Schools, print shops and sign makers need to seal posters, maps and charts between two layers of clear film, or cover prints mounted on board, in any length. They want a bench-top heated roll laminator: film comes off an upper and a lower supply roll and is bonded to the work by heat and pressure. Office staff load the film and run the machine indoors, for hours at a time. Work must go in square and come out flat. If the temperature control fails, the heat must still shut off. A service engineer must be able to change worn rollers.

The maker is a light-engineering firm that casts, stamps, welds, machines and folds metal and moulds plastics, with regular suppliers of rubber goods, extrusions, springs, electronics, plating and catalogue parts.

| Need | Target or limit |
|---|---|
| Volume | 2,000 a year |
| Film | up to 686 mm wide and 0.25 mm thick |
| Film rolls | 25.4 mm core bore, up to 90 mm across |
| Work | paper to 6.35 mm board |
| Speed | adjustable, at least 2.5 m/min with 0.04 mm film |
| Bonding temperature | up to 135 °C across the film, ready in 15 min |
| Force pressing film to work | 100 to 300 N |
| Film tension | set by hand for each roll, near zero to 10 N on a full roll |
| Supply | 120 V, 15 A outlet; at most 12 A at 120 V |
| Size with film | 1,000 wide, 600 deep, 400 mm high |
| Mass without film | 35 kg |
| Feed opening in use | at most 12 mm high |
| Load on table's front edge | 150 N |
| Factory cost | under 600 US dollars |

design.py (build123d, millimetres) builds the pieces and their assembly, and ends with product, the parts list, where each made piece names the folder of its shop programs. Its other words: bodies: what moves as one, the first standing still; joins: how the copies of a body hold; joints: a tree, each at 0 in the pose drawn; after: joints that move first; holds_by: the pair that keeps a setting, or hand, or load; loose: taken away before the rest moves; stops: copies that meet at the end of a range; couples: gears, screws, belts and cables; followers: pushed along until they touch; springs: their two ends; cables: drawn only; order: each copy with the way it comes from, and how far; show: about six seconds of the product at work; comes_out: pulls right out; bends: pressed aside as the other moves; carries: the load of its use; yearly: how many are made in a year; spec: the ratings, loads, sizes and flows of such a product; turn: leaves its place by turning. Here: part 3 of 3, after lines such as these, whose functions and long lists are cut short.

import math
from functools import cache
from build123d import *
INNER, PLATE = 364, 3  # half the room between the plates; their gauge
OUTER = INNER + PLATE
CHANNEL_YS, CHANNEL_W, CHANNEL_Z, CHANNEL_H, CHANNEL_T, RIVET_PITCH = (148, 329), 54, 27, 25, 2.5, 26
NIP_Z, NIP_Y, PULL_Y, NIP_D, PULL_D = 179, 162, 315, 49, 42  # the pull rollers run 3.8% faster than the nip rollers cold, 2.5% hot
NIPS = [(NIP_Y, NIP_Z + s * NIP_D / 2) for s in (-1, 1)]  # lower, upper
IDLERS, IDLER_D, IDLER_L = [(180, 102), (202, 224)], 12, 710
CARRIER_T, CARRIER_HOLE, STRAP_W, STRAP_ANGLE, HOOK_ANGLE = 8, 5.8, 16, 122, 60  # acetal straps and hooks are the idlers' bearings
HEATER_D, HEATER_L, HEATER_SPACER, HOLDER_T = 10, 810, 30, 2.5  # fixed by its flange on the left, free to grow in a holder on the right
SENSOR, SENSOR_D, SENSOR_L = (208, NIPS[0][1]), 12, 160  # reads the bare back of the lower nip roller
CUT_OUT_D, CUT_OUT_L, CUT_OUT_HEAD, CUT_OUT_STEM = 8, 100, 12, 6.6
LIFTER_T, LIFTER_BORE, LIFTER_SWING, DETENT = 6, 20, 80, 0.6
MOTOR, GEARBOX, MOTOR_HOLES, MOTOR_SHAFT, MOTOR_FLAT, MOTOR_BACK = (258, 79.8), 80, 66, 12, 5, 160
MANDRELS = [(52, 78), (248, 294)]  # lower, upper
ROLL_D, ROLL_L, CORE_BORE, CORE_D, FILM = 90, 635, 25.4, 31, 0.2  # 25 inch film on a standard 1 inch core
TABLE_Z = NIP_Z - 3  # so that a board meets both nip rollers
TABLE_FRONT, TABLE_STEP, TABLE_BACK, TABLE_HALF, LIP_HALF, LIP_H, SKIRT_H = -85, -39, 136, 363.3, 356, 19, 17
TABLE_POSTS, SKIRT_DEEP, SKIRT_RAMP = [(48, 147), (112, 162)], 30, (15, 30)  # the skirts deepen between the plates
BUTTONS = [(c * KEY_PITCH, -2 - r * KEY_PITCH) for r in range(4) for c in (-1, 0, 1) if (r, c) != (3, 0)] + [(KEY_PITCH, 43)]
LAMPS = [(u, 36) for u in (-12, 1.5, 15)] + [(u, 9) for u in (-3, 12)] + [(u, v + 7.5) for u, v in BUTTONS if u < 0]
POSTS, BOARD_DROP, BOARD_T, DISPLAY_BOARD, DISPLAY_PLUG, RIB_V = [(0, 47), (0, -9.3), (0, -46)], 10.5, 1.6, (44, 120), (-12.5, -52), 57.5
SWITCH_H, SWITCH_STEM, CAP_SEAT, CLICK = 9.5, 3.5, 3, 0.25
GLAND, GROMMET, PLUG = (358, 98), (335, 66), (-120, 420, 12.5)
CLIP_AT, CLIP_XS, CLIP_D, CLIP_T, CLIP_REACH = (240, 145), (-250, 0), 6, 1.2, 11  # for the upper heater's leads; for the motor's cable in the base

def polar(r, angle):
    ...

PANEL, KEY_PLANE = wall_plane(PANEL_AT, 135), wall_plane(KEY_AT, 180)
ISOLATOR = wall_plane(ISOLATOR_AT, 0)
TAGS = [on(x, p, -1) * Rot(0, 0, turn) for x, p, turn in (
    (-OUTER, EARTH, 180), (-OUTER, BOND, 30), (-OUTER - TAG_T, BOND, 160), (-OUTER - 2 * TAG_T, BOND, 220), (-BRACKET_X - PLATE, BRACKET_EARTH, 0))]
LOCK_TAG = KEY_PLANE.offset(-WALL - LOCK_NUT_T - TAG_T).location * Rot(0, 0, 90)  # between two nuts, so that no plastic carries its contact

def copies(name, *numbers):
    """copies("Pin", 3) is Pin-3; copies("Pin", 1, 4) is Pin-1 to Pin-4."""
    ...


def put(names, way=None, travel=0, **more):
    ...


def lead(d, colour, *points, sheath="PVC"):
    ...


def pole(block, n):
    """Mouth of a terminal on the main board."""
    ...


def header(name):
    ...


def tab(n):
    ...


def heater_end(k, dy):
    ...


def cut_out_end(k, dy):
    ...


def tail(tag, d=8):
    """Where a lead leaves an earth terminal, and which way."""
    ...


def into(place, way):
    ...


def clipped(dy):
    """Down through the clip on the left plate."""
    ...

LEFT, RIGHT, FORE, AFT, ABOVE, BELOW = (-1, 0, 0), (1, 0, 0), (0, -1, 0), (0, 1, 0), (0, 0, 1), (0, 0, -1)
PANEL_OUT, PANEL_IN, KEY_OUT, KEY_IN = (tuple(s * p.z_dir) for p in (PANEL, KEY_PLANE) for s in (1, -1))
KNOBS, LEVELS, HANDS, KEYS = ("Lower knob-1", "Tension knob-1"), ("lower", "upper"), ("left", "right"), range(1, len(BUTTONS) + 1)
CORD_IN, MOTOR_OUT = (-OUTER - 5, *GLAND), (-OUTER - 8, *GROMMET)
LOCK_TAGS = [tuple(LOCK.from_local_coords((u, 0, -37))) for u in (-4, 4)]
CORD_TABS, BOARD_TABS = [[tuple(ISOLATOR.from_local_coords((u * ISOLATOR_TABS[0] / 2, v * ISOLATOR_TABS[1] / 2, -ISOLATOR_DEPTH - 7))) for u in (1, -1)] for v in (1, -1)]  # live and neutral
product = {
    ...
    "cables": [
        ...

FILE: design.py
        *[lead(2.6, colour, (BOARD_TABS[n], FORE), ((-410, 280, 132 + 4 * n), FORE), (pole("mains", n), BELOW)) for n, colour in enumerate(("black", "white"))],
        # Each heater lies between neutral and its own cut-out
        lead(2, "white", (heater_end(0, -2), LEFT), ((-420, 168, 140), BELOW), (pole("heaters", 0), BELOW), sheath="silicone"),
        lead(2, "white", (cut_out_end(0, 2), LEFT), ((-392, 190, 136), BELOW), (pole("heaters", 2), BELOW), sheath="silicone"),
        *[lead(2, "white", (heater_end(k, 2), LEFT, body), ((-415, 180, NIPS[k][1] - 6), AFT, body), (cut_out_end(k, -2), RIGHT, body), sheath="silicone") for k, body in enumerate(("frame", "carriage"))],
        *[lead(2, "white", (end, LEFT, "carriage"), ((x, 212, 178), (0, 1, -0.7)), *clipped(dy), (pole("heaters", n), BELOW), sheath="silicone")
          for n, end, x, dy in ((1, heater_end(1, -2), -416, -2), (3, cut_out_end(1, 2), -396, 0))],
        lead(2, "green", (*tail(TAGS[4]), "carriage"), ((-385, 236, 170), (0, 1, -1)), *clipped(2), into(*tail(TAGS[3])), sheath="silicone"),

        lead(2, "green", tail(LOCK_TAG, 24), ((-404, 70, 146), AFT), ((-404, 245, 130), AFT), into(*tail(TAGS[2]))),
        lead(3, "yellow", ((-OUTER - 8, *SENSOR), LEFT), ((-414, 130, 132), (0, -1, -1)), ((-400, 92, 80), BELOW), (header("sensor"), RIGHT), sheath="silicone"),
        lead(2, "black", (pole("fused", 0), ABOVE), ((-395, 90, 130), FORE), (LOCK_TAGS[0], FORE)),
        lead(2, "black", (LOCK_TAGS[1], AFT), ((-412, 150, 110), AFT), (tab(0), RIGHT)),
        *[lead(2, colour, (pole(block, n), ABOVE), ((-408, 200, 124 + 3 * t), AFT), (tab(t), RIGHT)) for colour, block, n, t in (("white", "fused", 1, 1), ("black", "drive", 1, 2), ("red", "drive", 2, 3))],
        lead(3, "grey", (header("speed"), LEFT), ((-402, 145, 50), AFT), ((-410, 270, 100), (0, 1, 0.4)), (tab(4), RIGHT)),
        # The motor's sheathed cable, and its cores: armature, earth and encoder
        lead(CLIP_D, "black", (MOTOR_OUT, RIGHT), ((8 - INNER, *GROMMET), RIGHT), *[((x, GROMMET[0], CHANNEL_Z + CHANNEL_T + CLIP_T + CLIP_D / 2), RIGHT) for x in CLIP_XS],
             ((100, GROMMET[0] - 20, MOTOR[1] - 4), (1, -0.7, 0.2)), ((INNER - MOTOR_BACK, *MOTOR), RIGHT)),
        *[lead(2, colour, (pole("drive", n), ABOVE), ((-414, 250, 95 + dz), AFT), (MOTOR_OUT, RIGHT)) for colour, n, dz in (("red", 0, 2.4), ("black", 3, -2.4))],
        lead(2, "green", tail(TAGS[1]), ((-392, 332, 110), BELOW), (MOTOR_OUT, RIGHT)),
        lead(2.5, "grey", (header("encoder"), LEFT), ((-412, 250, 55), AFT), (MOTOR_OUT, RIGHT)),
        lead(3.5, "grey", (header("display"), LEFT), (tuple(PANEL.from_local_coords((*DISPLAY_PLUG, -BOARD_DROP - BOARD_T - 4))), PANEL_OUT)),
    ],
    "order": [
        *[{"group": f"{hand} side", "steps": [
            put(f"{hand.title()} plate-1"), put(copies("Post stud", 3 * k + 1, 3 * k + 3), outside, 30),
            put(copies("Guard pin", 4 * k + 1, 4 * k + 4) + copies("Bush", 2 * k + 1, 2 * k + 2) + copies("Wiring stud", 1, 5) * (k == 0), inside, 30),
            *[put(copies(piece, 3 * k + 1, 3 * k + 3), inside, 30) for piece in ("Post sleeve", "Post nut")],
            put([f"Idler hook-{k + 1}", f"Idler strap-{k + 1}"] + ["Lower hanger-1", "Shield-1"] * (k == 0), inside, 30),
            put(copies("Carrier screw", 4 * k + 1, 4 * k + 4) + (copies("Hanger rivet", 1, 2) + copies("Shield rivet", 1, 2)) * (k == 0), inside, 30),
            *([{"group": "earthed bracket", "steps": [put("Left bracket-1"), put("Wiring stud-6", inside, 20)]}] if k == 0 else []),
            put(("@earthed bracket", "Right bracket-1")[k], outside, 30), put(copies("Slide ring", 2 * k + 1, 2 * k + 2), inside, 30),
            put(copies("Bush", 2 * k + 5, 2 * k + 6), inside, 30), put(copies("Bush ring", 2 * k + 1, 2 * k + 2), outside, 20),
            *[put(copies(piece, 2 * k + 1, 2 * k + 2), way, 30) for piece, way in (("Foot", BELOW), ("Foot screw", BELOW), ("Foot nut", ABOVE))]]}
          for k, (hand, inside, outside) in enumerate(zip(HANDS, (RIGHT, LEFT), (LEFT, RIGHT)))],
        *[{"group": f"{hand} lifter", "steps": [put(f"Lifter-{n}"), put(f"Lift pin-{n}", inside, 20)]} for n, hand, inside in zip((1, 2), HANDS, (RIGHT, LEFT))],
        put("@left side"),
        *[step for n, level in ((2, "upper"), (1, "lower")) for step in (
            {"group": f"{level} nip", "steps": [put(f"Nip core-{n}"), put(f"Nip cover-{n}", in_place="poured"), put(f"Nip hub-{2 * n - 1}", LEFT, 30), put(f"Nip hub-{2 * n}", RIGHT, 30)]},
            {"group": f"{level} pull", "steps": [put(f"Pull core-{n}"), put(f"Pull cover-{n}", in_place="poured"), put(f"Pull collar-{2 * n - 1}", LEFT, 30), put(f"Pull collar-{2 * n}", RIGHT, 30),
                                                 put(f"Pull shaft-{n}", RIGHT, 800), put(copies("Set screw", 2 * n - 1, 2 * n), AFT, 20), *[put("@left lifter", LEFT, 50)] * (n == 2)]},
            {"group": f"{level} idler", "steps": [put(f"Idler-{n}"), put(f"Idler dowel-{2 * n - 1}", LEFT, 30), put(f"Idler dowel-{2 * n}", RIGHT, 30)]},
            *[put(f"@{level} {roller}", RIGHT, 800) for roller in ("nip", "pull")])],
        {"group": "rear channel", "steps": [put("Base channel-2"), put(copies("Wiring stud", 7, 8), BELOW, 20)]},
        put("@upper idler", RIGHT, 800), put("@right lifter", RIGHT, 50), put("@rear channel", RIGHT, 40), put(["Base channel-1", "Tie tube-1"], RIGHT, 40), put(copies("Frame rivet", 1, 4), LEFT, 20),
        put("@right side", RIGHT, 80), put(copies("Frame screw", 1, 4), RIGHT, 20),
        *[put(copies("Frame nut", n, n + 1), path=[[-15, 0, 0], [0, 0, 25], [0, dy, 0]]) for n, dy in ((1, -200), (3, 120))],
        put("Tie rod-1", RIGHT, 760), *[put(f"{piece}-{n}", way, 20) for n, way in ((1, LEFT), (2, RIGHT)) for piece in ("Toothed washer", "Lock nut")],
        # The springs go in under the screws, and the lock nuts are then run down on them
        *[put(c, way, 30) for n, way in ((1, LEFT), (2, RIGHT)) for c in (f"Pressure spring-{n}", f"Large washer-{n}", f"Lock nut-{n + 2}", f"Jam nut-{n}")], put(copies("Pressure screw", 1, 2), ABOVE, 70),
        put(copies("Cut-out", 1, 2), LEFT, CUT_OUT_L + 10),
        put("Sensor-1", LEFT, SENSOR_L + 5), put("Sensor nut-1", RIGHT, SENSOR_L - 5), put("Sensor nut-2", LEFT, 15),
        put(["Motor-1", "Motor shaft-1"], LEFT, 40), put(copies("Motor screw", 1, 4), RIGHT, 20),
        put([f"{n} sprocket-1" for n in ("Motor", "Pull", "Nip")], RIGHT, 30), put(copies("Sprocket screw", 1, 3), AFT, 15), put("Chain-1", in_place="threaded"),
        *[step for ends, piece, way, travel in (((1, 2, 5, 6), "Heater", LEFT, HEATER_L + 20), ((3, 4, 7, 8), "Heater holder", RIGHT, 30)) for step in (
            put([f"Heater spacer-{n}" for n in ends], way, 30), put(copies(piece, 1, 2), way, travel), put([f"Heater screw-{n}" for n in ends], way, 40))],
        put(copies("Friction stud", 1, 2), LEFT, 20), put(copies("Brake bolt", 1, 2), LEFT, 70),
        *[put(copies(piece, 1, 2), RIGHT, 60) for piece in ("Friction disc", "Friction plate", "Brake spring")], put(list(KNOBS), RIGHT, 60),
        put(copies("Board spacer", 1, 4), LEFT, 20), put(["Main board-1", "Motor controller-1", "Cable clip-1"], LEFT, 70), *[put(c, LEFT, 20) for c in copies("Earth terminal", 1, len(TAGS))],
        put(copies("Board screw", 1, 4) + copies("Wiring nut", 1, 6), LEFT, 20), *[put(c, path=[[0, 0, 35], [0, 120, 0]]) for c in (copies("Cable clip", 2, 3), copies("Wiring nut", 7, 8))],
        put(["Cord gland-1", "Grommet-1"], RIGHT, 20), put("Gland nut-1", LEFT, 20), put("Mains plug-1", ABOVE, 50),
        {"group": "keypad", "steps": [put("Display board-1"), *[put([f"Switch-{n}", f"Switch stem-{n}"], PANEL_OUT, 10) for n in KEYS], put(copies("Button cap", 1, len(BUTTONS)), PANEL_OUT, 10)]},
        {"group": "left cover", "steps": [
            put("Left housing-1"), put(copies("Insert", 1, 6), RIGHT, 15), put("Large washer-3", LEFT, 15), put("Control panel-1", PANEL_OUT, 20), put(["Lens-1", *copies("Light pipe", 1, len(LAMPS))], PANEL_OUT, 15),
            put("@keypad", path=[[20 * c for c in PANEL_IN], [70, 0, 0]]), put(copies("Panel screw", 1, 3), PANEL_IN, 15),
            put("Mains switch-1", tuple(ISOLATOR.z_dir), 40),
            put("Key plate-1", KEY_OUT, 10), put(["Lock barrel-1", "Lock contacts-1", "Lock plug-1"], KEY_OUT, 45),
            *[put(c, KEY_IN, 40) for c in ("Lock barrel nut-1", "Lock earth tag-1", "Lock barrel nut-2")]]},
        put("@left cover", LEFT, 80), put(copies("Housing screw", 1, 6), RIGHT, 20),
        {"group": "right cover", "steps": [put("Right housing-1"), put(copies("Insert", 7, 12), LEFT, 15)]}, put("@right cover", RIGHT, 90),
        put("Housing screw-7", path=[[-20, 0, 0], [0, 0, -40]]), *[put(c, LEFT, 25) for c in copies("Housing screw", 8, 12)],
        {"group": "keys", "steps": [put("Key-1"), put("Key-2", BELOW, 20), put("Key ring-1", in_place="opened")]}, put("@keys", KEY_OUT, 25),
        *[step for n, level, clear in zip((1, 2), LEVELS, ([0, -150, 0], [0, 0, 100])) for step in (
            {"group": f"{level} supply", "steps": [
                put(f"Mandrel tube-{n}"), put(f"Gripper-{n}", ABOVE, 10), put(copies("Gripper rivet", 2 * n - 1, 2 * n), ABOVE, 15),
                put(f"Hanger plug-{n}", LEFT, 20), put(f"Drive plug-{n}", RIGHT, 20), put([f"Film core-{n}", f"Film roll-{n}"], LEFT, 700)]},
            put(f"@{level} supply", turn={"at": [INNER - 7, *MANDRELS[n - 1]], "axis": AFT, "angle": 1.65}, path=[[-6.3, 0, 0], clear]))],
        put("@lower idler", path=[[0, *tuple(polar(13, HOOK_ANGLE))[:2]], [0, -78, 0], [0, -55, 60], [0, -100, 0]]), put("Film web-1", in_place="threaded"),
        {"group": "table", "steps": [put("Feed table-1"), put("Feed guide-1", ABOVE, 30), put("Guide nut-1", AFT, 15), put("Thumb screw-1", FORE, 15)]},
        put("@table", turn={"at": [0, *TABLE_POSTS[1]], "axis": LEFT, "angle": 10}, path=[[0, -200, 35]]),
        put("Heat guard-1", ABOVE, 100),
        {"group": "cutter", "steps": [put("Cutter body-1"), *[put(c, RIGHT, 15) for c in ("Blade-1", "Cutter cover-1", "Cutter screw-1", "Magnet-1")]]}, put("@cutter", LEFT, 20),
    ],
    "show": [
        {"move": {"thumb screw": -360}, "seconds": 0.4}, {"move": {"guide": -30}, "seconds": 0.6}, {"move": {"thumb screw": 0, "button 3": CLICK}, "seconds": 0.4}, {"light": True, "seconds": 0.3},
        {"move": {"motor": 400, "button 3": 0, **{f"{level} {n}": 400 * 30 / 23 * NIP_D / d for level in LEVELS for n, d in (("roll", ROLL_D), ("idler", IDLER_D))}}, "seconds": 3.5, "steady": True},
        {"move": {"lifters": LIFTER_SWING}, "seconds": 1},
    ],
    "carries": [{"on": ["Feed table-1"], "newtons": 150}],
    "spec": {
        "size": [864, None, None], "grams": 29900, "volts": 120, "watts": 1400,
        "hot": {f"{piece}-{n}": t for piece, t in (("Nip cover", 149), ("Heater", 650)) for n in (1, 2)},
        "loads": [{"on": "Feed table-1", "newtons": 150, "way": BELOW, "at": [0, TABLE_FRONT + 5, TABLE_Z]}, {"joint": "motor", "newton_metres": 12}],
    },
}
